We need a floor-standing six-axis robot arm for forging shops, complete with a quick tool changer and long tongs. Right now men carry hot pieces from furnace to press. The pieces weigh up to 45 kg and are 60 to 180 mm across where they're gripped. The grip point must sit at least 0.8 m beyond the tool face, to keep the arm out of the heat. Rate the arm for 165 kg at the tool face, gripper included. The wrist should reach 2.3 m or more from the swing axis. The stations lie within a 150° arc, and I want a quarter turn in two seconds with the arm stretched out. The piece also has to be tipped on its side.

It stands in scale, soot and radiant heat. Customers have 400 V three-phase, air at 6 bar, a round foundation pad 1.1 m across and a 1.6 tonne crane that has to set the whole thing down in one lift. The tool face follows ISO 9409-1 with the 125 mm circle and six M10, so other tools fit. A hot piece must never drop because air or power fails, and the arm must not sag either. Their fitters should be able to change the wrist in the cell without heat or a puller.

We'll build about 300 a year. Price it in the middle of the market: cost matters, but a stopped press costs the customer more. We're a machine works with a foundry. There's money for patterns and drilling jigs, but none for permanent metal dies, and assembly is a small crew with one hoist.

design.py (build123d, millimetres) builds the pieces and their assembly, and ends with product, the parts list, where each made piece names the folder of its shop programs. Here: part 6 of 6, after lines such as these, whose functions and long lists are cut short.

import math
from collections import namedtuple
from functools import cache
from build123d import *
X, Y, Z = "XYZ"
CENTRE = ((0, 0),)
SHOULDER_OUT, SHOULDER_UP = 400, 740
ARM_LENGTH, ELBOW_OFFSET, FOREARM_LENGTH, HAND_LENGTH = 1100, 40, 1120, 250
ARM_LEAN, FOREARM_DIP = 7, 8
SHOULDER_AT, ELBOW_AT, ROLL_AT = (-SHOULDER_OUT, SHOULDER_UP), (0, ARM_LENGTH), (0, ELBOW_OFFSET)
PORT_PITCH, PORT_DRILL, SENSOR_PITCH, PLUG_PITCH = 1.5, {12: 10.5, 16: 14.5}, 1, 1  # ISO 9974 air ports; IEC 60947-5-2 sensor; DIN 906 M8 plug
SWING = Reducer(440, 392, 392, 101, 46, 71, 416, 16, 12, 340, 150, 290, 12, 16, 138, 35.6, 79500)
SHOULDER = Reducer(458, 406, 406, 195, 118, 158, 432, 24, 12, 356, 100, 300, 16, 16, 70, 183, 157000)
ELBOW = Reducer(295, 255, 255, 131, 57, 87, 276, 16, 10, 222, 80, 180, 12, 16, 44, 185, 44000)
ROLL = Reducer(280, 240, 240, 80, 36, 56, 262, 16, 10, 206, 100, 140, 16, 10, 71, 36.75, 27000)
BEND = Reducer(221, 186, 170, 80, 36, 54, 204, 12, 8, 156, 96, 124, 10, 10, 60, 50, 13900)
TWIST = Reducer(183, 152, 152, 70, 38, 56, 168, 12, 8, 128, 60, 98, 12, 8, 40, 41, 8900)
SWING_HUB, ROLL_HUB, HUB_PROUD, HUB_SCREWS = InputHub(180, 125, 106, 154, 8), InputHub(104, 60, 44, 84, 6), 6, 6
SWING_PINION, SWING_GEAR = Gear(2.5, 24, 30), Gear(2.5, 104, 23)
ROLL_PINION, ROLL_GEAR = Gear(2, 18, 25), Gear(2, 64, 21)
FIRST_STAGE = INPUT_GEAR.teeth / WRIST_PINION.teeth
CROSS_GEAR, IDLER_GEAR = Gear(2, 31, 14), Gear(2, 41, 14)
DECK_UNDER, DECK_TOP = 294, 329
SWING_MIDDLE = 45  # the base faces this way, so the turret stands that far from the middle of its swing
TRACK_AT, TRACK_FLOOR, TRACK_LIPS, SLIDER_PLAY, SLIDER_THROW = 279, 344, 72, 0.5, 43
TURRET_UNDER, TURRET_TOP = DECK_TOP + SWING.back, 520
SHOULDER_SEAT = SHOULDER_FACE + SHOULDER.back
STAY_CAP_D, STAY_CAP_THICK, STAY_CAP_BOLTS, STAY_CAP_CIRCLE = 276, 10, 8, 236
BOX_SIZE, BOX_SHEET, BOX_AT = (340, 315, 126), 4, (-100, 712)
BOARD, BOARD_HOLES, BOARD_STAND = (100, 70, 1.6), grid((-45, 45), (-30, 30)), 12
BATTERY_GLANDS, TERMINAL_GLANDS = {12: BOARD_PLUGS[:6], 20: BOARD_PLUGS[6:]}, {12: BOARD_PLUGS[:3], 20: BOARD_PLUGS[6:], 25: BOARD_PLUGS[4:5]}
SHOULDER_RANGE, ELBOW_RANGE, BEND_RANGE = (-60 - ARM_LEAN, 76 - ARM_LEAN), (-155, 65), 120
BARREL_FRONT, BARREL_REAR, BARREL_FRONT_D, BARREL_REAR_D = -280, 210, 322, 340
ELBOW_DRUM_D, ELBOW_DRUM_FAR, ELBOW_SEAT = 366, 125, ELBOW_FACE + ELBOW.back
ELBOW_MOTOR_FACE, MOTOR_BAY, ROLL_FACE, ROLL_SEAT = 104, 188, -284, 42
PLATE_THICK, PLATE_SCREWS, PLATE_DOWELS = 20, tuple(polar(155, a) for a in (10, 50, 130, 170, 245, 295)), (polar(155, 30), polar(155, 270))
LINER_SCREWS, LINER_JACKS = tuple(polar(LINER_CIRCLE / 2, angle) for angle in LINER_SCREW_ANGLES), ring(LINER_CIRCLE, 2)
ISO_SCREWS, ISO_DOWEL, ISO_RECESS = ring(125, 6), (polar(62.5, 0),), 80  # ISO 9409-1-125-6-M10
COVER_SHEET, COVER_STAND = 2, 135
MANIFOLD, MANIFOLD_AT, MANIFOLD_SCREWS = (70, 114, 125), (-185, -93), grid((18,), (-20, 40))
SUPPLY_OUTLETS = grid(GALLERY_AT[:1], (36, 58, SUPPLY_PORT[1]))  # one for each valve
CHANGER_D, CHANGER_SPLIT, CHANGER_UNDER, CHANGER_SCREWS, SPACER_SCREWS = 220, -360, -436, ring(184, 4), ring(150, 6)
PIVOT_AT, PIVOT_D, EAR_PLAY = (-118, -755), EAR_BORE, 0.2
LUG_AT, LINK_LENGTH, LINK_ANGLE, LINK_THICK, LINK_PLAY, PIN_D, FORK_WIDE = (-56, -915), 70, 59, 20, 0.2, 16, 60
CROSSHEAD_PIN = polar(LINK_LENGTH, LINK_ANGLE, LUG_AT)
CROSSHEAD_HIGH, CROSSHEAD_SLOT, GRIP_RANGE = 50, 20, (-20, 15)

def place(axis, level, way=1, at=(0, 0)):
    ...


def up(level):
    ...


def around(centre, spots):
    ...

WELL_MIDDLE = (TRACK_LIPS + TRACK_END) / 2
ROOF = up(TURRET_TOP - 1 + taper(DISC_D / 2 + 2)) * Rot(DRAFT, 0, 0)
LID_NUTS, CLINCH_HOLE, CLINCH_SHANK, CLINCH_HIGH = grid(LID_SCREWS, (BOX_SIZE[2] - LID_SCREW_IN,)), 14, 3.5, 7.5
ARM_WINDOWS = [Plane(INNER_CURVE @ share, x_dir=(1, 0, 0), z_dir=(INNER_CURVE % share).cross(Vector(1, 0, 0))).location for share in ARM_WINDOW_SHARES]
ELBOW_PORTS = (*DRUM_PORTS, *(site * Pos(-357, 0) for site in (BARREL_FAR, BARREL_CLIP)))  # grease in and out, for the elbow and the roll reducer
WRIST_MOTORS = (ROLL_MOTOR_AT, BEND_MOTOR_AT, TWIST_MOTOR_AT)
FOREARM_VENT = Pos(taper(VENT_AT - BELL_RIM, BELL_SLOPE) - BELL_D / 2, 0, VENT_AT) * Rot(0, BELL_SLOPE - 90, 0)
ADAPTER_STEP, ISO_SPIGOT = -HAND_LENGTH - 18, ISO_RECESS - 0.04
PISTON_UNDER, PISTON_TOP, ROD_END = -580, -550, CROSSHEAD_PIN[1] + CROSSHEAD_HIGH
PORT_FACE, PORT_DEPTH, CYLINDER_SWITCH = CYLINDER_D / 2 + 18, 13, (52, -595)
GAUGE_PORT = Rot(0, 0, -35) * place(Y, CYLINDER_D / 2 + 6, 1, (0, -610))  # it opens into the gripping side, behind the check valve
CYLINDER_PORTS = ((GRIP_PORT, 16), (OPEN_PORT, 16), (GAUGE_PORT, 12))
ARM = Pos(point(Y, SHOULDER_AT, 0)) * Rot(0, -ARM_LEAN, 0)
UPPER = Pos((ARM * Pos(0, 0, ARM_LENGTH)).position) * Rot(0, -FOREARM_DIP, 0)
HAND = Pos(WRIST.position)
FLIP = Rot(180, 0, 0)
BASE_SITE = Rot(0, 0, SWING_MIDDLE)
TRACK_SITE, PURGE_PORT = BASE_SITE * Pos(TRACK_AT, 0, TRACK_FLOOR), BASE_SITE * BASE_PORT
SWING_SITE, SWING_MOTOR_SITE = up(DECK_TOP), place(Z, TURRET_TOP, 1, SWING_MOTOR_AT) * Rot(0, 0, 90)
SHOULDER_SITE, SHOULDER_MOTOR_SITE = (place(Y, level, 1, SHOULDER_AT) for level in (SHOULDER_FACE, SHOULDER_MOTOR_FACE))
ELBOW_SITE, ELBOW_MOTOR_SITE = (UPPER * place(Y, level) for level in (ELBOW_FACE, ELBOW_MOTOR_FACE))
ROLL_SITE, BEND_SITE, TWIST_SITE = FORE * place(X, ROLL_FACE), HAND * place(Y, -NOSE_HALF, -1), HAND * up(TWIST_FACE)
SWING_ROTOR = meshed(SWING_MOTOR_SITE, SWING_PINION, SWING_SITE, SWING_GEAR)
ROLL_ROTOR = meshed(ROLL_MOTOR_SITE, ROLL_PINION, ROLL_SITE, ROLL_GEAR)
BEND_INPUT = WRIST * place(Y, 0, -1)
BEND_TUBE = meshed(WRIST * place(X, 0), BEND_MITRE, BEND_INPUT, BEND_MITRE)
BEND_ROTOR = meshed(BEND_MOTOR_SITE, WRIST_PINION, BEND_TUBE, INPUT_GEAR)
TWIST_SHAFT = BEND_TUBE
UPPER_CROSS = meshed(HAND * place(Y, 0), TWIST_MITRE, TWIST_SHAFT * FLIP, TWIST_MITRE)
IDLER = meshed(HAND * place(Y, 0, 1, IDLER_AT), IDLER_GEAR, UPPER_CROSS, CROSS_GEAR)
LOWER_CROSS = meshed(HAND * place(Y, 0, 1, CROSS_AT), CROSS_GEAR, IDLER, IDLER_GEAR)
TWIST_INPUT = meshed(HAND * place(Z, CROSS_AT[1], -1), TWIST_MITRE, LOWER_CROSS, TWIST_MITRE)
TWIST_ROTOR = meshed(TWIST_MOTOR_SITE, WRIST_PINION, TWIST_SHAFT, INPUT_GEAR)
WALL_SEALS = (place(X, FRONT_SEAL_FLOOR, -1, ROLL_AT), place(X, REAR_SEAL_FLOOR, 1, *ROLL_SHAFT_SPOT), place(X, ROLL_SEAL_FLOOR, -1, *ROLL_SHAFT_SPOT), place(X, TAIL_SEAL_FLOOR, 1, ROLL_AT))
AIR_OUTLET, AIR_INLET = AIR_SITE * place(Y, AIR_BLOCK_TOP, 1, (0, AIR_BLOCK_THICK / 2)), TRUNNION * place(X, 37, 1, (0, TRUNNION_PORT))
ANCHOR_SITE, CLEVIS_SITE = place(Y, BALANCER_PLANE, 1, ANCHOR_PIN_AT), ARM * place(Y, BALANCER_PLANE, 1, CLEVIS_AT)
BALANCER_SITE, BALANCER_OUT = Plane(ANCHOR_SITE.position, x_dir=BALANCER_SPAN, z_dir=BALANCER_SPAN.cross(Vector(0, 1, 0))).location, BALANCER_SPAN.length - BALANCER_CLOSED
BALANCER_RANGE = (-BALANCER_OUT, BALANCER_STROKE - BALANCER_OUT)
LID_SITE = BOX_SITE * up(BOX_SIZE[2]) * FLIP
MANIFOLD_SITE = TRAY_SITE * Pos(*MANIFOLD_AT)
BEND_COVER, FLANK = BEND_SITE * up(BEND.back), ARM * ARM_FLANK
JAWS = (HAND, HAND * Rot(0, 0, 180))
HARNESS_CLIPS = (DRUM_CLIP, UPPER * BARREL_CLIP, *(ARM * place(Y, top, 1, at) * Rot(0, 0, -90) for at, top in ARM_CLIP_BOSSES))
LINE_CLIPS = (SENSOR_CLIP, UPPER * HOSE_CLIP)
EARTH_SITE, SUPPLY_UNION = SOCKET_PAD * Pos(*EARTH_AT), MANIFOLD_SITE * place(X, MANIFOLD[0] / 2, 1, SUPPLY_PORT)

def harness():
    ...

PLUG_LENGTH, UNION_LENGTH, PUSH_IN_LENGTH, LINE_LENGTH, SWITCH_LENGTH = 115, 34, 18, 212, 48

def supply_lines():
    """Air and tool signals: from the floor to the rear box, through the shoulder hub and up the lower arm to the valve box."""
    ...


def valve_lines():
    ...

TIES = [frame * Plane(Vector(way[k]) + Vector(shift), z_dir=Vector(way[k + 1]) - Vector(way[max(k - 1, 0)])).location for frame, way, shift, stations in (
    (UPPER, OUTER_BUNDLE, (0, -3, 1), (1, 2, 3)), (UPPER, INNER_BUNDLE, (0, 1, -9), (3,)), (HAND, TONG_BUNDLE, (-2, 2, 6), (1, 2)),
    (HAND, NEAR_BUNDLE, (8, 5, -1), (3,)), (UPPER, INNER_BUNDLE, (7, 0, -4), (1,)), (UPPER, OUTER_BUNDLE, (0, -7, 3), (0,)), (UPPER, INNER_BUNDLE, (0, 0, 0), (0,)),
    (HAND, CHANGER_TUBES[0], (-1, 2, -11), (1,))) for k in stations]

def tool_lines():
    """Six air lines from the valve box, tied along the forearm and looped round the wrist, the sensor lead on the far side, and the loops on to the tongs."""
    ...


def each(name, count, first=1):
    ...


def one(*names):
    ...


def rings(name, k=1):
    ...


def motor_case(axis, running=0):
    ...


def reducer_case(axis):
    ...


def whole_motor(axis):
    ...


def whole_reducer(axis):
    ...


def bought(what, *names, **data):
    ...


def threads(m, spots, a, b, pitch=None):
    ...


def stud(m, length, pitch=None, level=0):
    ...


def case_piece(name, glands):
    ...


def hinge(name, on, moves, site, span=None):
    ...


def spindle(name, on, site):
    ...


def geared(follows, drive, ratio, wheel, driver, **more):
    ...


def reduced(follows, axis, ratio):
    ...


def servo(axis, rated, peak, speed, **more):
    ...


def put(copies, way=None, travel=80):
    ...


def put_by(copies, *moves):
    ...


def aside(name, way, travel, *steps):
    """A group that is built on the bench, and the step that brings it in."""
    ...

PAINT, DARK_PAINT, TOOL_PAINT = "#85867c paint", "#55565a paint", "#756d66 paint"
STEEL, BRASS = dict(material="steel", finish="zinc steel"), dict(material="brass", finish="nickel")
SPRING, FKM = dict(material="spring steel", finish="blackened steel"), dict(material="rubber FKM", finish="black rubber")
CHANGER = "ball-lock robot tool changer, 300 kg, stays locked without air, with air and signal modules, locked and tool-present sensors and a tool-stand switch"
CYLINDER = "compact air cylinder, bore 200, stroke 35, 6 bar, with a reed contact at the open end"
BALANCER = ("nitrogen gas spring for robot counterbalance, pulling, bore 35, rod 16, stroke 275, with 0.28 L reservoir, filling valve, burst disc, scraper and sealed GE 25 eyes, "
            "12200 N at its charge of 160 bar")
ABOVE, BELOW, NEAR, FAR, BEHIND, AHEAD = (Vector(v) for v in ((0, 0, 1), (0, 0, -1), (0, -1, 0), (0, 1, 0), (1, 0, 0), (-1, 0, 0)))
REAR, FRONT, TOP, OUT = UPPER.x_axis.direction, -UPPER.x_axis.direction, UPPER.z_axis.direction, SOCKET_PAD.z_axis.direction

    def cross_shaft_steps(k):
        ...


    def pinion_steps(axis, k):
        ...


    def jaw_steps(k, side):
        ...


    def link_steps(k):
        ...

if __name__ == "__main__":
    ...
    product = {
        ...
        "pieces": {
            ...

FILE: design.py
            **bought("rotary shaft seal 55 x 72 x 8, type A, FKM", "Elbow input seal", grams=26, **FKM),

            **bought("V-ring seal VA-450, FKM", "Swing V-ring", grams=520, **FKM),
            **bought("expanding cable seal 86 x 40 for seven cables, with strain relief", "Sleeve grip", material="rubber NBR", finish="black rubber", grams=260),
            **bought("push-in cable boot for an 86 mm bore", "Sleeve boot", material="rubber NBR", finish="black rubber", grams=130),
            **bought("stop pad 60 x 75 x 50, polyurethane 95 Shore A, with a steel bush in its foot", "Swing buffer", material="TPU", finish="black rubber", grams=260),
            **bought("stop pad 46 x 44 x 34, polyurethane 95 Shore A, with a steel bush in its foot", "Shoulder buffer", material="TPU", finish="black rubber", grams=80),
            **bought("stop pad 36 x 36 x 29, polyurethane 95 Shore A, with a steel bush in its foot", "Elbow buffer", material="TPU", finish="black rubber", grams=43),
            **bought(BALANCER, "Balancer barrel", material="steel", finish="black paint", grams=3500), **bought(BALANCER, "Balancer rod", material="steel", finish="chrome", grams=950),
            **bought("domed buffer 34 x 20 on a steel foot, M10", "Dome buffer", grams=50, threads=stud(10, 10), material="steel", finish="black rubber"),
            **bought("conical bumper 32 x 54 on a steel foot, M10", "Bumper", grams=110, threads=stud(10, 15), **STEEL),
            **bought("self-clinching nut M10 for 4 mm sheet", "Clinch nut", grams=12, threads=threads(10, CENTRE, -CLINCH_SHANK, CLINCH_HIGH), **STEEL),
            **bought("grease nipple M8, DIN 71412 A", "Grease nipple", grams=6, threads=stud(8, 6), **STEEL),
            **bought("flush grease nipple M8, DIN 3405 A", "Flush nipple", grams=4, threads=stud(8, 6), **STEEL),
            **bought("long grease nipple M8", "Long nipple", grams=24, threads=stud(8, 8), **STEEL), **bought("hexagon taper screw plug M8", "Drain plug", grams=9, threads=stud(8, 8), **STEEL),
            **bought("screw plug M20 x 1.5", "Grease plug", grams=45, threads=stud(20, 8, 1.5), **STEEL),
            **bought("screw plug M16 x 1.5", "Forearm plug", grams=38, threads=stud(16, 10, PORT_PITCH), **STEEL),
            **bought("enclosure breather M20 x 1.5", "Box breather", grams=120, threads=stud(20, 8, 1.5), material="aluminium", finish=PAINT),
            **{f"{use} socket": {"bought": f"keyed circular flange socket, shell 32, key position {key}, 630 V 80 A, with leading earth pin and a sealed backshell that clamps the cables, IP67",
                                 "material": "aluminium", "finish": "nickel", "grams": 260} for use, key in zip(("Swing and elbow", "Shoulder", "Wrist"), "WXY")},
            **bought("keyed circular flange socket, shell 20, 17 signal contacts, 50 V 5 A, with a sealed backshell that clamps the cable, IP67", "Signal socket",
                     material="aluminium", finish="nickel", grams=90),
            **case_piece("Battery case", BATTERY_GLANDS), **case_piece("Terminal case", TERMINAL_GLANDS),
            **bought("gasket 3 x 2.5 of the die-cast case", "Case gasket", material="silicone", finish="black rubber", grams=4),
            **{name: {"bought": f"brass cable gland M{m} x 1.5, IP68", "grams": grams, "threads": stud(m, 6, PORT_PITCH), **BRASS}
               for name, m, grams in (("Small gland", 12, 14), ("Trunk gland", 20, 34), ("Sensor gland", 25, 52))},
            **bought("keyed bulkhead coupling with plug for air and signal lines, M20 x 1.5", "Service coupling", grams=380, threads=stud(20, 10, 1.5), material="brass", finish=DARK_PAINT),
            **bought("elbow hose fitting M16 x 1.5 with a 1 mm restrictor", "Base elbow", grams=220, threads=stud(16, 14, PORT_PITCH), material="steel", finish="blackened steel"),
            **bought("hose union M12 x 1.5, 10 bar", "Hose union", grams=45, threads=stud(12, 10, PORT_PITCH), **BRASS),
            **bought("screw-in non-return valve M12 x 1.5 with hose end, 10 bar", "Supply check valve", grams=60, threads=stud(12, 10, PORT_PITCH), **BRASS),
            **bought("push-in pneumatic fitting M12 x 1.5, 8 mm tube, 10 bar", "Push-in fitting", grams=18, threads=stud(12, 7, PORT_PITCH), **BRASS),
            **bought("in-line one-way throttle with bulkhead union, M12 x 1.5, 10 bar", "Line throttle", grams=320, threads=stud(12, 9, PORT_PITCH), **BRASS),
            **bought("pneumatic solenoid valve 5/3, closed centre, G1/4, 24 V DC 3 W, two coils", "Solenoid valve", material="aluminium", finish="black paint", grams=330),
            **bought("hexagon standoff M3 x 12, male and female", "Board standoff", grams=2.5, threads=stud(3, BOX_SHEET) + threads(3, CENTRE, BOARD_STAND, BOARD_STAND - 7.5), **BRASS),
            **bought("hexagon standoff M6 x 135, male and female", "Cover standoff", grams=90, threads=stud(6, 6) + threads(6, CENTRE, COVER_STAND, COVER_STAND - 15), **STEEL),
            **bought("hose bundle holder 54 x 38", "Hose holder", material="aluminium", finish="#55688a paint", grams=150),
            **bought("nylon hose strap 9 x 180", "Hose tie", material="PA6", finish="#3a5a9a plastic", grams=3, flexible=True),
            **bought("lined P-clip 38 x 20 for cable bundles", "Harness clamp", grams=45, **STEEL), **bought("lined P-clip 15 x 20 for cables", "Line clamp", grams=24, **STEEL),
            **bought("lined P-clip 12 x 20 for hoses", "Air hose clamp", grams=19, **STEEL),
            **bought("push-in end bush for 22 x 2 conduit", "Air conduit bush", material="rubber EPDM", finish="black rubber", grams=1),
            **bought("push-in end bush for 14 x 1.5 conduit", "Signal conduit bush", material="rubber EPDM", finish="black rubber", grams=0.5),
            **bought("ORING 14x2", "Air block O-ring"),
            **bought("edge grommet strip for 6 mm sheet", "Tray grommet", material="rubber EPDM", finish="black rubber", grams=9),
            **bought("edge grommet strip for 4 mm sheet", "Box grommet", material="rubber EPDM", finish="black rubber", grams=12),
            **bought("edge protector ring for a 12 mm wall", "Arm grommet", material="rubber EPDM", finish="black rubber", grams=26),
            **bought("inductive proximity sensor M12 x 1, 24 V", "Grip sensor", grams=50, threads=stud(12, 71, SENSOR_PITCH), **BRASS),
            **bought(CHANGER, "Changer master", material="aluminium", finish=DARK_PAINT, grams=7500),
            **bought(CHANGER, "Changer tool side", material="aluminium", finish=TOOL_PAINT, grams=5500,
                     threads=threads(12, SPACER_SCREWS, CHANGER_UNDER, CHANGER_UNDER + 24)),
            **bought(CYLINDER, "Cylinder barrel", material="aluminium", finish=DARK_PAINT, grams=8000,
                     threads=[{"male": False, "d": m, "pitch": PORT_PITCH, "from": list(site.position), "to": list((site * up(-PORT_DEPTH)).position)} for site, m in CYLINDER_PORTS]),
            **bought("pilot-operated non-return valve, banjo M16 x 1.5, 10 mm tube, 4 mm pilot, with manual exhaust, FKM, 10 bar", "Grip check valve",
                     grams=130, threads=stud(16, 10, PORT_PITCH), **BRASS),
            **bought("banjo tee fitting M16 x 1.5, 10 mm tube, 4 mm branch, 10 bar", "Pilot tee", grams=85, threads=stud(16, 10, PORT_PITCH), **BRASS),
            **bought("pressure switch M12 x 1.5, 1 to 10 bar, closes above 4.5 bar, 24 V", "Pressure switch", grams=80, threads=stud(12, 9, PORT_PITCH), **BRASS),
            **bought(CYLINDER, "Cylinder piston", material="steel", finish="chrome", grams=4000, threads=stud(16, 26, level=ROD_END)),
        },
        "bodies": {
            "base": one("Plinth", "Base", "Swing reducer output"),
            "stop slider": one("Stop slider"),
            # the motors' ball cages stand with their cases, and the hose ties with the nearest link
            "turret": [*one("Turret", "Sleeve seal", "Rear block", "Stay", "Stay bearing outer ring", "Stay cap",
                "Trunnion seal", "Thrust block", "Bumper", "Rear box", "Box breather", "Rear lid", "Battery board",
                            "Box grommet", "Harness clamp", "Harness screw", "Swing V-ring", "Dome buffer", "Battery case", "Case gasket", "Trunk gland"),
                       "Blanking bolt-2", *each("Dowel", 2, 3), *each("Stay dowel", 2), *each("Board case screw", 4), *each("Small gland", 6),
                       *one("Anchor pin", "Anchor circlip", "Air hose clamp"), "Eye circlip-2", "Harness screw-7",
                       *reducer_case("Swing"), *reducer_case("Shoulder"), *motor_case("Swing"), *motor_case("Shoulder"), *each("Swing case screw", SWING.case_count),
                       *each("Shoulder case screw", SHOULDER.case_count), *each("Main motor screw", 8),
                       *each("Shoulder buffer", 2), *each("Shoulder buffer screw", 2), *each("Rear block screw", 3),
                       *each("Stay screw", 2), *each("Stay cap bolt", STAY_CAP_BOLTS), *each("Thrust block screw", 2), *each("Rear box screw", 3), *each("Lid screw", 4),
                       *each("Service coupling", 4), *each("Board standoff", 4), *each("Board screw", 4), *each("Grease nipple", 4, 4), *each("Clinch nut", 4), *each("Lock nut", 5)],
            "swing input": [*one("Swing reducer input", "Swing gear"), *each("Swing gear screw", HUB_SCREWS)],
            "swing rotor": one("Swing rotor", "Swing pinion", "Swing pinion washer", "Swing pinion screw"),
            "shoulder rotor": one("Shoulder rotor", "Shoulder reducer input"),
            "lower arm": [*one("Lower arm", "Shoulder reducer output", "Elbow reducer output", "Shoulder trunnion", "Stay bearing inner ring",
                "Air block", "Air block O-ring", "Air conduit", "Signal conduit", "Elbow cap", "Hose guard", "Clevis pin", "Eye circlip"),
                          *each("Shoulder output screw", SHOULDER.count), *each("Elbow output screw", ELBOW.count), "Elbow sealing cap-1",
                          *each("Harness clamp", 2, 3), *each("Harness screw", 2, 3), *each("Arm grommet", 2), *each("Air conduit bush", 2), *each("Signal conduit bush", 2),
                          *each("Shoulder trunnion screw", 6), *each("Air block screw", 2), *each("Hose union", 2), *each("Pipe clamp", 4), *each("Pipe clamp screw", 4), *each("Pinch screw", 4),
                          *each("Elbow cap screw", 2), *each("Guard spacer", 2), *each("Guard screw", 2)],
            "balancer barrel": one("Balancer barrel"), "balancer rod": one("Balancer rod"),
            "elbow housing": [*one("Elbow housing", "Motor plate", "Roll shaft bearing outer ring", "Valve tray", "Terminal cover", "Valve hood", "Manifold", "Bulkhead", "Terminal board"),
                              *reducer_case("Elbow"), *reducer_case("Roll"), *motor_case("Elbow"), *motor_case("Roll"),
                              *motor_case("Bend", 1), *motor_case("Twist", 2), "Tail bearing outer ring-1",
                              *each("Elbow case screw", ELBOW.case_count), *each("Roll case screw", ROLL.case_count), *each("Main motor screw", 4, 9), *each("Wrist motor screw", 12),
                              *each("Motor plate screw", 6), *each("Dowel", 2), *each("Grease nipple", 2), *each("Elbow buffer", 2), *each("Elbow buffer screw", 2), *each("Tray post", 4),
                              *each("Grease nipple", 4, 8), "Line clamp-2", "Harness screw-6", *each("Wall seal", len(WALL_SEALS)),
                              *one("Gallery plug", "Tray grommet", "Supply check valve", "Elbow input seal", "Roll bearing circlip", "Terminal case", "Sensor gland"),
                              "Case gasket-2", "Trunk gland-2", *each("Board case screw", 4, 5), *each("Small gland", 3, 7),
                              *each("Tray screw", 4), *each("Cover standoff", 8), *each("Cover screw", 8), *each("Solenoid valve", 3), *each("Valve screw", 6), *each("Manifold screw", 2),
                              *each("Wall plug", 8), *each("Push-in fitting", 9), *each("Line throttle", 6), *each("Bulkhead screw", 2), "Hose tie-1", *each("Hose tie", 3, 8),
                              "Harness clamp-2", "Harness screw-2", *each("Board standoff", 4, 5), *each("Board screw", 4, 5)],
            "elbow rotor": one("Elbow rotor", "Elbow reducer input"),
            "roll rotor": [*one("Roll rotor", "Roll pinion shaft", "Roll shaft bearing inner ring"), *each("Roll shaft circlip", 2)],
            "roll input": [*one("Roll reducer input", "Roll gear"), *each("Roll gear screw", HUB_SCREWS)],
            "bend cage": ["Bend ball cage-1"], "front twist cage": ["Twist ball cage-1"], "rear twist cage": ["Twist ball cage-2"], "needle cages": each("Needle cage", 3),
            "bend rotor": one("Bend rotor", "Wrist pinion", "Wrist pinion washer", "Wrist pinion screw"),
            "twist rotor": ["Twist rotor-1", "Wrist pinion-2", "Wrist pinion washer-2", "Wrist pinion screw-2"],
            "forearm": [*one("Forearm", "Roll reducer output", "Forearm plug", "Forearm seal", "Wrist body",
                "Tube cartridge", "Cartridge circlip", "Cartridge seal", "Nose bearing outer ring", "Nose cap", "Wrist trunnion",
                             "Cheek bearing inner ring", "Bend reducer output", "Bore circlip"), "Bore circlip-3",
                             *each("Hose tie", 3, 2), *each("Roll output screw", ROLL.count), *each("Wrist screw", 12),
                        *each("Cartridge screw", 4), *each("Tube bearing outer ring", 2),
                        *each("Wrist trunnion screw", 4), *each("Cross bearing outer ring", 2), *each("Bend output screw", BEND.count)],
            "bend tube": [*one("Bend tube", "Bend input gear", "Bend mitre gear", "Bend shim", "Tube circlip", "Bend gear circlip", "Tail bearing inner ring"),
                          *each("Tube bearing inner ring", 2), *each("Needle cup", 3)],
            "bend input": ["Bend reducer input-1", "Bend mitre gear-2", "Bend shim-2"],
            "twist shaft": [*one("Twist shaft", "Twist input gear", "Twist mitre gear", "Nose bearing inner ring", "Nose washer", "Nose screw", "Shaft circlip"),
                            *each("Twist shim", 2), *each("Shaft circlip", 2, 8)],
            **{name: [f"Cross shaft-{k}", f"Twist mitre gear-{k + 1}", f"Cross gear-{k}", f"Shaft circlip-{k + 1}", f"Shaft circlip-{k + 4}",
                      *each("Twist shim", 2, 2 * k + 1), *each("Cross bearing inner ring", 2, 2 * k - 1)]
               for k, name in ((1, "upper cross shaft"), (2, "lower cross shaft"))},
            "hand": [*one("Tilt housing", "Cheek seal", "Cheek liner", "Cheek bearing outer ring", "Idler pin", "Idler screw", "Idler bearing inner ring", "Gear cover",
                "Bend cover", "Grease plug", "Hose holder", "Clamp ring", "Line clamp", "Long nipple", "Flush nipple", "Drain plug"), "Harness screw-5", *each("Liner screw", len(LINER_SCREWS)),
                     *reducer_case("Bend"), *reducer_case("Twist"), "Bore circlip-2", "Shaft circlip-7", "Grease nipple-3", *each("Cross bearing outer ring", 2, 3), *each("Gear cover screw", 6),
                     *each("Bend case screw", BEND.case_count), *each("Hose holder screw", 2), *each("Twist case screw", TWIST.case_count)],
            "idler": one("Idler gear", "Idler bearing outer ring"),
            "twist input": ["Twist reducer input-1", "Twist mitre gear-4", "Shaft circlip-4", *each("Twist shim", 2, 7)],
            "tool": [*one("Tool flange", "Flange sealing cap", "Twist reducer output", "Adapter plate", "Changer master",
                "Changer tool side", "Tool spacer", "Cylinder barrel", "Tong plate", "Tong body", "Grip sensor", "Grip check valve", "Pilot tee", "Pressure switch"),
                     "Diamond pin-1", *each("Twist output screw", TWIST.count), *each("Adapter screw", 6), *each("Changer screw", 4), *each("Spacer screw", 6), *each("Cylinder screw", 4),
                     *each("Tong screw", 4), *each("Pivot pin", 2), *each("Pivot set screw", 2), *each("Hose union", 2, 3), *each("Hose tie", 3, 5), "Hose tie-11"],
            "piston": [*one("Cylinder piston", "Crosshead"), *each("Link pin", 2)],
            **{f"link {k}": [f"Tong link-{k}", *each("Link bush", 2, 2 * k - 1)] for k in (1, 2)},
            **{f"jaw {k}": [f"Jaw-{k}", f"Jaw pad-{k}", f"Link pin-{k + 2}", *each("Pad screw", 2, 2 * k - 1), *each("Ear bush", 2, 2 * k - 1)] for k in (1, 2)},
        },
        "joins": [
            *([*one(a, b), "press"] for a, b in (  # seals and caps hold by a rubber jacket 0.3 over the size drawn
                ("Sleeve seal", "Turret"), ("Trunnion seal", "Stay cap"), ("Forearm seal", "Forearm"), ("Cartridge seal", "Tube cartridge"), ("Cheek seal", "Tilt housing"),
                ("Nose cap", "Wrist body"), ("Elbow sealing cap", "Lower arm"), ("Flange sealing cap", "Tool flange"),
                ("Elbow input seal", "Elbow housing"), ("Swing V-ring", "Turret"), ("Sleeve grip", "Cable sleeve"), ("Sleeve boot", "Cable sleeve"))),
            *([seal, "Elbow housing-1", "press"] for seal in each("Wall seal", len(WALL_SEALS))),
            *([*one(a, b), "press"] for a, b in (
                ("Cable sleeve", "Base"), ("Stay bearing inner ring", "Shoulder trunnion"), ("Roll shaft bearing inner ring", "Roll pinion shaft"), ("Bend mitre gear", "Bend tube"),
                ("Cheek bearing outer ring", "Cheek liner"), ("Idler pin", "Tilt housing"), ("Idler bearing outer ring", "Idler gear"), ("Tail bearing inner ring", "Bend input gear"),
                ("Anchor pin", "Rear block"))),
            *([copy, "Bend tube-1", "glue"] for copy in each("Needle cup", 3) + each("Tube bearing inner ring", 2)),
            *([clip, host, "snap"] for clips, hosts in (
                (each("Shaft circlip", 4), ["Twist shaft-1", *each("Cross shaft", 2), "Twist reducer input-1"]),
                (each("Shaft circlip", 5, 5), each("Cross shaft", 2) + one("Idler pin", "Twist shaft", "Twist shaft")),
                (each("Eye circlip", 2) + one("Anchor circlip"), one("Clevis pin", "Anchor pin", "Anchor pin")),
                (each("Roll shaft circlip", 2), 2 * one("Roll pinion shaft")), (one("Tube circlip", "Bend gear circlip"), 2 * one("Bend tube")),
                (each("Bore circlip", 3) + one("Cartridge circlip", "Roll bearing circlip"), one("Wrist trunnion", "Tilt housing", "Wrist body", "Tube cartridge", "Elbow housing")))
              for clip, host in zip(clips, hosts)),
            *([pipe, clamp, "clamp"] for pipe in one("Air conduit", "Signal conduit") for clamp in each("Pipe clamp", 4)),
            *([bush, f"{pipe}-1", "press"] for pipe in ("Air conduit", "Signal conduit") for bush in each(f"{pipe} bush", 2)),
            *([nut, "Rear lid-1", "press"] for nut in each("Clinch nut", 4)),
            ["Box grommet-1", "Rear box-1", "snap"], ["Tray grommet-1", "Valve tray-1", "snap"], *([grommet, "Lower arm-1", "snap"] for grommet in each("Arm grommet", 2)),
            ["Bend mitre gear-2", "Bend reducer input-1", "press"],
            *([bush, f"{host}-{k}", "press"] for name, host in (("Ear bush", "Jaw"), ("Link bush", "Tong link")) for k in (1, 2) for bush in each(name, 2, 2 * k - 1)),
            *([pin, host, "press"] for pin, host in zip(each("Dowel", 4) + 2 * each("Stay dowel", 2) + one("Diamond pin") + each("Link pin", 4),
                one("Elbow housing", "Elbow housing", "Turret", "Turret", "Rear block", "Rear block", "Stay", "Stay", "Adapter plate", "Crosshead", "Crosshead") + each("Jaw", 2))),
        ],
        "joints": [
            # The six ranges are the bare robot's. With this cell's outside hoses on, the controller's soft limits are: swing from -120 to 60 degrees as drawn,
            # roll and twist 90 degrees each way. The wrist motors would meet the rear box, so the controller also keeps the shoulder ahead of -57 degrees
            # while the elbow stands between -125 and -10
            hinge("swing", "base", "turret", SWING_SITE, (SWING_MIDDLE - 180, SWING_MIDDLE + 180)),
            hinge("shoulder", "turret", "lower arm", SHOULDER_SITE * FLIP, SHOULDER_RANGE),
            hinge("elbow", "lower arm", "elbow housing", ELBOW_SITE * FLIP, ELBOW_RANGE),
            hinge("roll", "elbow housing", "forearm", ROLL_SITE, (-360, 360)),
            hinge("bend", "forearm", "hand", BEND_INPUT, (FOREARM_DIP - 90 - BEND_RANGE, FOREARM_DIP - 90 + BEND_RANGE)),
            hinge("twist", "hand", "tool", TWIST_SITE, (-360, 360)),
            {"name": "stop slider", "type": "slide", "on": "base", "moves": "stop slider", "at": list(TRACK_SITE.position), "axis": list(TRACK_SITE.y_axis.direction),
             "range": [-SLIDER_THROW, SLIDER_THROW]},
            hinge("balancer barrel", "turret", "balancer barrel", ANCHOR_SITE),
            {"name": "balancer rod", "type": "slide", "on": "balancer barrel", "moves": "balancer rod", "at": list(CLEVIS_SITE.position), "axis": list(-BALANCER_SITE.x_axis.direction),
             "range": list(BALANCER_RANGE)},
            spindle("swing input", "turret", SWING_SITE), spindle("swing rotor", "turret", SWING_ROTOR),
            spindle("shoulder rotor", "turret", SHOULDER_MOTOR_SITE), spindle("elbow rotor", "elbow housing", ELBOW_MOTOR_SITE),
            spindle("roll input", "elbow housing", ROLL_SITE), spindle("roll rotor", "elbow housing", ROLL_ROTOR),
            spindle("bend input", "forearm", BEND_INPUT), spindle("bend tube", "forearm", BEND_TUBE),
            spindle("twist input", "hand", TWIST_INPUT), spindle("lower cross shaft", "hand", LOWER_CROSS), spindle("idler", "hand", IDLER),
            spindle("upper cross shaft", "hand", UPPER_CROSS),  # it runs in the wrist trunnion, on the bend axis; its turn is counted from the hand
            # A shaft that passes an axis turns with that axis too. The shares add up as hinges in series, with a cage of the shaft's bearings
            # between them
            spindle("bend cage", "elbow housing", BEND_ROTOR), spindle("bend rotor", "bend cage", BEND_ROTOR),
            spindle("needle cages", "forearm", TWIST_SHAFT), spindle("twist shaft", "needle cages", TWIST_SHAFT),
            spindle("front twist cage", "elbow housing", TWIST_ROTOR), spindle("rear twist cage", "front twist cage", TWIST_ROTOR), spindle("twist rotor", "rear twist cage", TWIST_ROTOR),
            {"name": "grip", "type": "slide", "on": "tool", "moves": "piston", "at": list((HAND * up(PISTON_UNDER)).position), "axis": [0, 0, 1], "range": list(GRIP_RANGE)},
            *(hinge(f"link {k}", "piston", f"link {k}", site * place(X, 0, 1, CROSSHEAD_PIN)) for k, site in enumerate(JAWS, 1)),
            *(hinge(f"jaw {k}", "tool", f"jaw {k}", site * place(X, 0, 1, PIVOT_AT)) for k, site in enumerate(JAWS, 1)),
        ],
        # The dogs of shoulder and elbow meet their pads a degree past their ranges, and so does the slider that the turret's dog pushes.
        "stops": [*({"joint": "grip", "at": end, "between": one("Cylinder piston", "Cylinder barrel")} for end in GRIP_RANGE),
                  *({"joint": "balancer rod", "at": end, "between": one("Balancer rod", "Balancer barrel")} for end in BALANCER_RANGE),
                  *({"joint": "stop slider", "at": way * SLIDER_THROW, "between": ["Stop slider-1", buffer]} for way, buffer in zip((-1, 1), each("Swing buffer", 2)))],
        "followers": [{"joint": "stop slider", "between": one("Stop slider", "Turret"), "pushed": True}],
        "loops": [*({"between": [f"link {k}", f"jaw {k}"], "at": list((site * Pos(0, *LUG_AT)).position), "axis": [1, 0, 0]} for k, site in enumerate(JAWS, 1)),
                  {"between": ["balancer rod", "lower arm"], "at": list(CLEVIS_SITE.position), "axis": [0, 1, 0]}],
        "couples": [
            reduced("swing input", "Swing", SWING.ratio), geared("swing rotor", "swing input", -SWING_GEAR.teeth / SWING_PINION.teeth, "Swing pinion-1", "Swing gear-1"),
            reduced("shoulder rotor", "Shoulder", -SHOULDER.ratio), reduced("elbow rotor", "Elbow", ELBOW.ratio),
            reduced("roll input", "Roll", -ROLL.ratio), geared("roll rotor", "roll input", -ROLL_GEAR.teeth / ROLL_PINION.teeth, "Roll pinion shaft-1", "Roll gear-1"),
            reduced("bend input", "Bend", -BEND.ratio), geared("bend tube", "bend input", -1, *each("Bend mitre gear", 2)),
            geared("bend rotor", "bend tube", -FIRST_STAGE, "Wrist pinion-1", "Bend input gear-1"),
            reduced("twist input", "Twist", -TWIST.ratio), geared("lower cross shaft", "twist input", -1, *each("Twist mitre gear", 2, 3)),
            geared("idler", "lower cross shaft", -CROSS_GEAR.teeth / IDLER_GEAR.teeth, "Idler gear-1", "Cross gear-2"),
            geared("upper cross shaft", "idler", -IDLER_GEAR.teeth / CROSS_GEAR.teeth, "Cross gear-1", "Idler gear-1"),
            geared("twist shaft", "upper cross shaft", 1, *each("Twist mitre gear", 2)), geared("twist rotor", "twist shaft", -FIRST_STAGE, "Wrist pinion-2", "Twist input gear-1"),
            geared("bend cage", "roll", -FIRST_STAGE, "Wrist pinion-1", "Bend input gear-1"), geared("needle cages", "bend", -1, *each("Twist mitre gear", 2)),
            *(geared(cage, passed, -FIRST_STAGE, "Wrist pinion-2", "Twist input gear-1") for cage, passed in (("front twist cage", "roll"), ("rear twist cage", "needle cages"))),
        ],
        "drives": [
            servo("Swing", 3100, 7800, 110), servo("Shoulder", 9000, 22500, 105), servo("Elbow", 3700, 9300, 110), servo("Roll", 1400, 3500, 150),
            servo("Bend", 1225, 3060, 150, **{"with": "roll"}), servo("Twist", 600, 1500, 220, **{"with": "bend"}),  # the twist motor turns with roll too
            {"joint": "grip", "by": one("Cylinder barrel", "Cylinder piston"), "rated": 16000, "peak": 18000, "speed": 60},
        ],
        "tools": [{"on": "Tool flange-1", "at": list((HAND * up(-HAND_LENGTH)).position), "payload_kg": 165}],
        # Rails, all from the controller's cabinet, whose two-channel stop circuit cuts the drives and drops the brakes:
        #   400 V three-phase from six servo drives, at the three power sockets: swing and elbow 16 A (41 A peak) on 4 mm2, shoulder 28 A (70 A) on 6 mm2,
        #     the wrist motors 9 A (23 A) each on 1.5 mm2;
        #   24 V 6 A for the brakes, on a pair in each motor's power cable;
        #   5 V 1.2 A for the encoders, from the signal socket to the battery board, which feeds each encoder's cable and adds 3.6 V from its cell;
        #     each encoder reads its motor's thermistor and sends that with the position;
        #   24 V 1 A for valves and sensors, from the rear box up the signal conduit to the terminal board.
        # Each power cable has an earth core to its motor's frame; the earth stud bonds the base. The robot works in a fenced cell.
        # Air at 6 bar: rear box, shoulder trunnion, air conduit, check valve, manifold, three valves, manifold, six throttles, changer. One valve works
        # the tongs, one locks the changer, one blows cooling air; without current each shuts all its ports, so the grip holds and the cooling stops.
        # A check valve in the cylinder's gripping port shuts the air in, whatever becomes of supply or hoses; only pressure in the opening line lifts it.
        # The tool reports OPEN (cylinder), EMPTY (grip sensor), PRESSURE (behind that check valve), LOCKED and PRESENT (changer). Work is held when PRESSURE
        # is on and neither OPEN nor EMPTY; if PRESSURE drops out, the controller stops the robot.
        # The unlock coil's current passes the changer's tool-stand switch, so the tool comes off only in its stand.
        "cables": harness() + supply_lines() + valve_lines() + tool_lines(),
        "order": [  # cables and hoses are drawn in before their clamps, lids and covers close
            put("Plinth-1"), put("Blanking bolt-1", NEAR),
            *aside("socket plate", OUT, 120,
                   put("Socket plate-1"), put("Earth lug-1", -OUT), put("Earth bolt-1", -OUT), put("Earth washer-1", OUT), put("Earth nut-1", OUT),
                   put(one("Swing and elbow socket", "Shoulder socket", "Wrist socket", "Signal socket"), OUT, 100), put(each("Power socket screw", 12) + each("Signal socket screw", 4), OUT)),
            put(each("Socket plate screw", 4), OUT),
            *aside("foot", ABOVE, 100,
                   put("Base-1"), put("Cable sleeve-1", ABOVE, 120), put("Base elbow-1", PURGE_PORT.z_axis.direction),
                   put_by(one("Stop slider"), TRACK_SITE.y_axis.direction * WELL_MIDDLE, ABOVE * 80), put(each("Swing buffer", 2), ABOVE), put(each("Swing buffer screw", 2), ABOVE),
                   *aside("turret", ABOVE, 250,
                          put("Turret-1"), put("Sleeve seal-1", BELOW, 130), put("Swing V-ring-1", BELOW), put(each("Dowel", 2, 3), NEAR),
                          *aside("swing reducer", BELOW, 100, put(whole_reducer("Swing")), put("Swing gear-1", ABOVE), put(each("Swing gear screw", HUB_SCREWS), ABOVE)),
                          put(each("Swing case screw", SWING.case_count), BELOW, 110)),
                   put(each("Swing output screw", SWING.count), BELOW, 130), put("Sleeve grip-1", BELOW, 130), put("Sleeve boot-1", ABOVE)),
            *(put_by(each("Base bolt", count, first), ABOVE * 70, side * 700) for count, first, side in ((4, 1, BASE_SITE.x_axis.direction), (4, 5, FAR), (8, 9, NEAR))),
            *aside("swing motor", ABOVE, 120, put(whole_motor("Swing")), put("Swing pinion-1", BELOW), put("Swing pinion washer-1", BELOW), put("Swing pinion screw-1", BELOW)),
            put(each("Main motor screw", 4), ABOVE, 290), put(each("Grease nipple", 2, 6), ROOF.z_axis.direction),
            put(whole_reducer("Shoulder"), NEAR, 400), put(each("Shoulder case screw", SHOULDER.case_count), NEAR, 150),
            put(each("Grease nipple", 2, 4), FAR, 120), put(whole_motor("Shoulder"), FAR, 200), put(each("Main motor screw", 4, 5), FAR, 340),
            put(each("Shoulder buffer", 2), NEAR, 30), put(each("Shoulder buffer screw", 2), NEAR, 45),
            *aside("lower arm", NEAR, 350,
                   put("Lower arm-1"), put("Elbow sealing cap-1", NEAR),
                   *(put_by([f"Harness clamp-{k}"], FAR * lift, ARM.z_axis.direction * rise, FAR * 240) for k, lift, rise in ((3, 70, -55), (4, 30, 55))), put(each("Harness screw", 2, 3), FAR, 280),
                   *(put(f"Arm grommet-{k}", (ARM * site).z_axis.direction, 30) for k, site in enumerate(ARM_WINDOWS, 1))),
            put(each("Shoulder output screw", SHOULDER.count), NEAR, 120),
            *aside("shoulder trunnion", NEAR, 80, put("Shoulder trunnion-1"), put("Hose union-1", AIR_INLET.z_axis.direction)),
            put(each("Shoulder trunnion screw", 6), NEAR, 120),
            # The balancer goes in empty. It is charged once the stay is dowelled and the arm complete, and let down before a pin, the stay or the rear block comes off.
            put(one("Balancer barrel", "Balancer rod"), BEHIND), put("Clevis pin-1", NEAR, 100), put("Eye circlip-1", FAR, 20),
            *aside("rear block", NEAR, 150, put("Rear block-1"), put("Anchor pin-1", FAR), put("Anchor circlip-1", NEAR), put("Air hose clamp-1", ABOVE), put("Harness screw-7", ABOVE)),
            put(each("Rear block screw", 3), NEAR, 120), put("Eye circlip-2", FAR, 20),
            *aside("stay", NEAR, 80, put("Stay-1"), put(rings("Stay bearing"), NEAR), put("Blanking bolt-2", NEAR)), put(each("Stay screw", 2), NEAR), put(each("Stay dowel", 2), NEAR),
            *aside("stay cap", NEAR, 60, put("Stay cap-1"), put("Trunnion seal-1", FAR)), put(each("Stay cap bolt", STAY_CAP_BOLTS), NEAR),
            put("Thrust block-1", NEAR), put(each("Thrust block screw", 2), NEAR, 100), put("Bumper-1", NEAR), put("Dome buffer-1", ABOVE),
            *aside("elbow", FAR, 300,
                   put("Elbow housing-1"), put(each("Wall plug", 4), FRONT, 140), put(each("Wall plug", 4, 5), REAR, 110),
                   put(each("Dowel", 2), REAR), put("Elbow input seal-1", NEAR, 120), put("Wall seal-1", FRONT, 140), put("Wall seal-3", FRONT, 170),
                   *aside("roll shaft", FRONT, 520, put("Roll pinion shaft-1"), put("Roll shaft circlip-2", FRONT), put(rings("Roll shaft bearing"), FRONT), put("Roll shaft circlip-1", FRONT)),
                   put("Roll bearing circlip-1", FRONT, 140), put("Wall seal-2", REAR, 110), put("Wall seal-4", REAR, 110),
                   put(whole_reducer("Elbow"), NEAR, 300), put(each("Elbow case screw", ELBOW.case_count), NEAR, 120),
                   *(put(f"Grease nipple-{k}", (UPPER * port).z_axis.direction) for k, port in enumerate(ELBOW_PORTS, 8)),
                   *(put(copy, LINE_CLIPS[1].z_axis.direction) for copy in ("Line clamp-2", "Harness screw-6")),
                   put(each("Elbow buffer", 2), NEAR), put(each("Elbow buffer screw", 2), NEAR), put(whole_motor("Elbow"), FAR, 160), put(each("Main motor screw", 4, 9), FAR, 290),
                   *aside("roll reducer", FRONT, 130, put(whole_reducer("Roll")), put("Roll gear-1", REAR), put(each("Roll gear screw", HUB_SCREWS), REAR)),
                   put(each("Roll case screw", ROLL.case_count), FRONT)),
            put(each("Elbow output screw", ELBOW.count), NEAR, 120),
            *aside("forearm", FRONT, 80, put("Forearm-1"), put("Forearm seal-1", REAR)),
            put(each("Roll output screw", ROLL.count), FRONT, 640),
            put("Forearm plug-1", (ROLL_SITE * FLIP * FOREARM_VENT).z_axis.direction),
            *aside("wrist", FRONT, 1150,
                   put("Wrist body-1"), put(rings("Nose bearing"), FRONT), put("Bore circlip-3", FRONT),
                   *aside("long shafts", REAR, 320,
                          put("Tube cartridge-1"), put(rings("Tube bearing", 2), FRONT), put(rings("Tube bearing", 1), FRONT), put("Cartridge circlip-1", FRONT),
                          *aside("bend tube", REAR, 250,
                                 put("Bend tube-1"), put("Tube circlip-1", FRONT), put(["Needle cup-3", "Needle cage-3"], FRONT, 680),
                                 put(one("Needle cup", "Needle cage"), FRONT), put(["Needle cup-2", "Needle cage-2"], REAR)),
                          put("Cartridge seal-1", REAR, 1100), put("Bend shim-1", FRONT), put("Bend mitre gear-1", FRONT), put("Twist shaft-1", REAR, 1400),
                          put("Shaft circlip-1", FRONT), put("Twist shim-1", FRONT), put("Twist mitre gear-1", FRONT), put("Twist shim-2", FRONT)),
                   put(each("Cartridge screw", 4), REAR), put("Nose washer-1", FRONT), put("Nose screw-1", FRONT), put("Nose cap-1", FRONT)),
            put(each("Wrist screw", 12), FRONT, 360),
            *aside("hand", BELOW, 260,
                   put("Tilt housing-1"), put("Idler pin-1", FAR), put("Idler screw-1", FAR), put("Flush nipple-1", BEHIND), put("Drain plug-1", AHEAD),
                   *aside("lower cross shaft", FAR, 90, *cross_shaft_steps(2)), put("Bore circlip-2", FAR),
                   *(put_by([copy], NEAR * 28, BELOW * 100) for copy in ("Twist mitre gear-3", "Twist shim-5", "Shaft circlip-3")),
                   *aside("twist reducer", BELOW, 60, put(whole_reducer("Twist")), put("Twist shim-8", ABOVE),
                          *(put(copy, ABOVE) for copy in ("Twist mitre gear-4", "Twist shim-7", "Shaft circlip-4"))),
                   put("Clamp ring-1", BELOW), put(each("Twist case screw", TWIST.case_count), BELOW), put("Tool flange-1", BELOW), put(each("Twist output screw", TWIST.count), BELOW),
                   put("Flange sealing cap-1", BELOW)),
            *aside("wrist trunnion", FAR, 90,
                   put("Wrist trunnion-1"), *aside("upper cross shaft", FAR, 90, *cross_shaft_steps(1)),
                   put("Bore circlip-1", FAR), *(put(copy, NEAR) for copy in ("Twist mitre gear-2", "Twist shim-3", "Shaft circlip-2"))),
            put(each("Wrist trunnion screw", 4), FAR), put("Cheek seal-1", FAR),
            *aside("cheek liner", FAR, 60, put("Cheek liner-1"), put(rings("Cheek bearing"), NEAR)), put(each("Liner screw", len(LINER_SCREWS)), FAR),
            *aside("bend reducer", NEAR, 90, put(whole_reducer("Bend")), put("Bend shim-2", FAR), put("Bend mitre gear-2", FAR)),
            put(each("Bend output screw", BEND.count), NEAR, 110), put("Bend cover-1", NEAR), put(each("Bend case screw", BEND.case_count), NEAR), put("Grease plug-1", NEAR),

            put(each("Cross gear", 2), FAR), *aside("idler", FAR, 40, put("Idler gear-1"), put(rings("Idler bearing"), FAR)), put(each("Shaft circlip", 3, 5), FAR),
            put("Gear cover-1", FAR), put(each("Gear cover screw", 6), FAR), put("Grease nipple-3", FAR), put("Long nipple-1", AHEAD),
            *aside("bend input gear", REAR, 110, put("Bend input gear-1"), put(rings("Tail bearing"), FRONT)), put("Bend gear circlip-1", REAR),
            put("Shaft circlip-8", REAR), put("Twist input gear-1", REAR), put("Shaft circlip-9", REAR),
            put("Motor plate-1", REAR), put(each("Motor plate screw", 6), REAR), put(each("Grease nipple", 2), REAR), put(whole_motor("Roll"), REAR),
            put(each("Wrist motor screw", 4), REAR, 230), *pinion_steps("Bend", 1), *pinion_steps("Twist", 2),
            put("Rear box-1", BEHIND), put(each("Rear box screw", 3), BEHIND, 160), put("Box breather-1", ABOVE),
            put_by(["Lock nut-5"], BELOW * 20, BEHIND * 120), put("Box grommet-1", BEHIND, 160),
            *(put(f"Harness {name}-{k}", site.z_axis.direction, 40) for k, site in enumerate(HARNESS_CLIPS[:2], 1) for name in ("clamp", "screw")),
            *aside("rear lid", BEHIND, 100,
                   put("Rear lid-1"), *(put(each("Clinch nut", 2, 2 - way), LID_SITE.x_axis.direction * way, 20) for way in (1, -1)),
                   put(each("Service coupling", 4), BEHIND), put(each("Lock nut", 4), AHEAD),
                   put(each("Board standoff", 4), AHEAD), put("Battery board-1", AHEAD), put(each("Board screw", 4), AHEAD),
                   *aside("battery case", AHEAD, 80, put("Battery case-1"), put("Case gasket-1", BEHIND), put([*each("Small gland", 6), "Trunk gland-1"], AHEAD)),
                   put(each("Board case screw", 4), AHEAD)),
            put(each("Lid screw", 2), NEAR), put(each("Lid screw", 2, 3), FAR),
            *aside("air block", NEAR, 40, put("Air block-1"), put("Air block O-ring-1", FAR), put("Hose union-2", AIR_OUTLET.z_axis.direction)), put(each("Air block screw", 2), NEAR),
            *aside("conduits", FLANK.z_axis.direction, 60,
                   put("Air conduit-1"), *(put(clamp, FLANK.y_axis.direction, 650) for clamp in each("Pipe clamp", 4)), put("Signal conduit-1", FLANK.y_axis.direction, 650),
                   *(put([f"Air conduit bush-{k}", f"Signal conduit bush-{k}"], FLANK.y_axis.direction * way, 20) for k, way in ((1, -1), (2, 1)))),
            put(each("Pipe clamp screw", 4) + each("Pinch screw", 4), FLANK.z_axis.direction),
            put("Elbow cap-1", NEAR), put(each("Elbow cap screw", 2), NEAR, 100), put(each("Guard spacer", 2), NEAR), put("Hose guard-1", NEAR), put(each("Guard screw", 2), NEAR),
            put(each("Tray post", 4), TOP),
            *aside("valve tray", TOP, 60,
                   put("Valve tray-1"), put("Tray grommet-1", TOP),
                   *aside("manifold", TOP, 40, put("Manifold-1"), put("Gallery plug-1", -TOP), put("Supply check valve-1", REAR),
                       put(each("Push-in fitting", 9), FAR), put(each("Line throttle", 6), FRONT)),
                   put(each("Manifold screw", 2), -TOP), put("Bulkhead-1", FRONT), put(each("Bulkhead screw", 2), TOP, 30), put(each("Solenoid valve", 3), TOP), put(each("Valve screw", 6), TOP),
                   put(each("Board standoff", 4, 5), TOP), put("Terminal board-1", TOP), put(each("Board screw", 4, 5), TOP),
                   *aside("terminal case", TOP, 60, put("Terminal case-1"), put("Case gasket-2", -TOP), put([*each("Small gland", 3, 7), "Trunk gland-2", "Sensor gland-1"], TOP)),
                   put(each("Board case screw", 4, 5), TOP), put(each("Cover standoff", 8), TOP)),
            put(each("Tray screw", 4), TOP), put("Terminal cover-1", TOP, 150), put("Valve hood-1", TOP, 150), put(each("Cover screw", 8), TOP),
            put("Hose holder-1", NEAR), put(each("Hose holder screw", 2), NEAR), put("Line clamp-1", FAR), put("Harness screw-5", FAR),
            *aside("adapter", BELOW, 40, put("Adapter plate-1"), put("Diamond pin-1", ABOVE)), put(each("Adapter screw", 6), BELOW),
            put(one("Changer master", "Changer tool side"), BELOW), put(each("Changer screw", 4), BELOW, 180), put("Tool spacer-1", BELOW), put(each("Spacer screw", 6), BELOW, 170),
            put(one("Cylinder barrel", "Cylinder piston"), BELOW), put("Pressure switch-1", GAUGE_PORT.z_axis.direction), put(one("Grip check valve", "Pilot tee"), FAR),
            put("Tong plate-1", BELOW, 220), put(each("Cylinder screw", 4), BELOW, 220),
            put("Crosshead-1", BELOW), put("Tong body-1", BELOW, 180), put(each("Tong screw", 4), BELOW, 140), put(["Grip sensor-1", *each("Hose union", 2, 3)], BEHIND),
            *link_steps(1), *link_steps(2), put(each("Link pin", 2), BEHIND), *jaw_steps(1, NEAR), *jaw_steps(2, FAR),
            {"put": each("Hose tie", len(TIES)), "in_place": "tied"},
        ],
        "show": [
            {"move": {"grip": GRIP_RANGE[0], "shoulder": 12, "elbow": -8, "bend": -4}, "seconds": 1},
            {"move": {"grip": 10}, "seconds": 0.5},
            {"move": {"shoulder": -15, "elbow": -10, "bend": 25}, "seconds": 1},
            {"move": {"swing": -75, "twist": 90}, "seconds": 1.2},
            {"move": {"shoulder": 15, "elbow": -15, "roll": 80, "bend": -40}, "seconds": 1.2},
            {"move": {"grip": GRIP_RANGE[0]}, "seconds": 0.5},
            {"move": {"swing": 0, "shoulder": 0, "elbow": 0, "roll": 0, "bend": 0, "twist": 0, "grip": 0}, "seconds": 1.5},
        ],
        "tolerances": {
            "Tool flange": {"general": "ISO 2768-mK", "datums": [[80, 0, 0], [0, 0, 4]],
                "features": [{"at": [0, 0, 4], "size": "H7", "position": 0.03}, {"at": [*ISO_DOWEL[0], 10], "size": "H7", "position": 0.02}]},
            "Adapter plate": {"general": "ISO 2768-mK", "datums": [[80, 0, -HAND_LENGTH], [ISO_SPIGOT / 2, 0, 2 - HAND_LENGTH]],
                "features": [{"at": [ISO_SPIGOT / 2, 0, 2 - HAND_LENGTH], "size": "h7", "position": 0.03}, {"at": [*ISO_DOWEL[0], -HAND_LENGTH - 8], "size": "H7", "position": 0.02}]},
            "Base": {"general": "ISO 2768-mK", "features": [{"at": [SWING.spigot / 2, 0, DECK_TOP - 3], "size": "H7"}]},
            "Turret": {"general": "ISO 2768-mK", "features": [{"at": [SWING.tail / 2, 0, TURRET_UNDER + 10], "size": "H7"},
                                                              {"at": [-SHOULDER_OUT, SHOULDER_SEAT + 10, SHOULDER_UP + SHOULDER.tail / 2], "size": "H7"}]},
            "Elbow housing": {"general": "ISO 2768-mK", "features": [
                {"at": [0, ELBOW_SEAT + 10, ELBOW.tail / 2], "size": "H7"}, {"at": [ROLL_FACE + ROLL.back + 3, ROLL_AT[0], ROLL_AT[1] + ROLL.tail / 2], "size": "H7"},
                *({"at": [BARREL_REAR - 5, *at], "position": 0.06} for at in around(ROLL_AT, PLATE_DOWELS))]},
            "Motor plate": {"general": "ISO 2768-mK", "features": [{"at": [*at, PLATE_THICK / 2], "size": "H7", "position": 0.05} for at in (*PLATE_DOWELS, *WRIST_MOTORS)]},
            "together": [["Stay", "Rear block"]]},
        "stands": False,
        "mounted": ["Plinth-1"],
        "spec": {"grams": 1400000, "volts": 400, "watts": 7500,  # an estimate: 1130 kg of robot, with plinth, valve box and tool
                 "flows": [{"of": "air", "bar": 6, "in": list((inlet * up(UNION_LENGTH - 3)).position), "out": list((outlet * up(10)).position), "bore": 6}
                           for inlet, outlet in ((AIR_INLET, AIR_OUTLET), (SUPPLY_UNION, MANIFOLD_SITE * place(Y, MANIFOLD[1] / 2, 1, SUPPLY_OUTLETS[0])))]},
    }
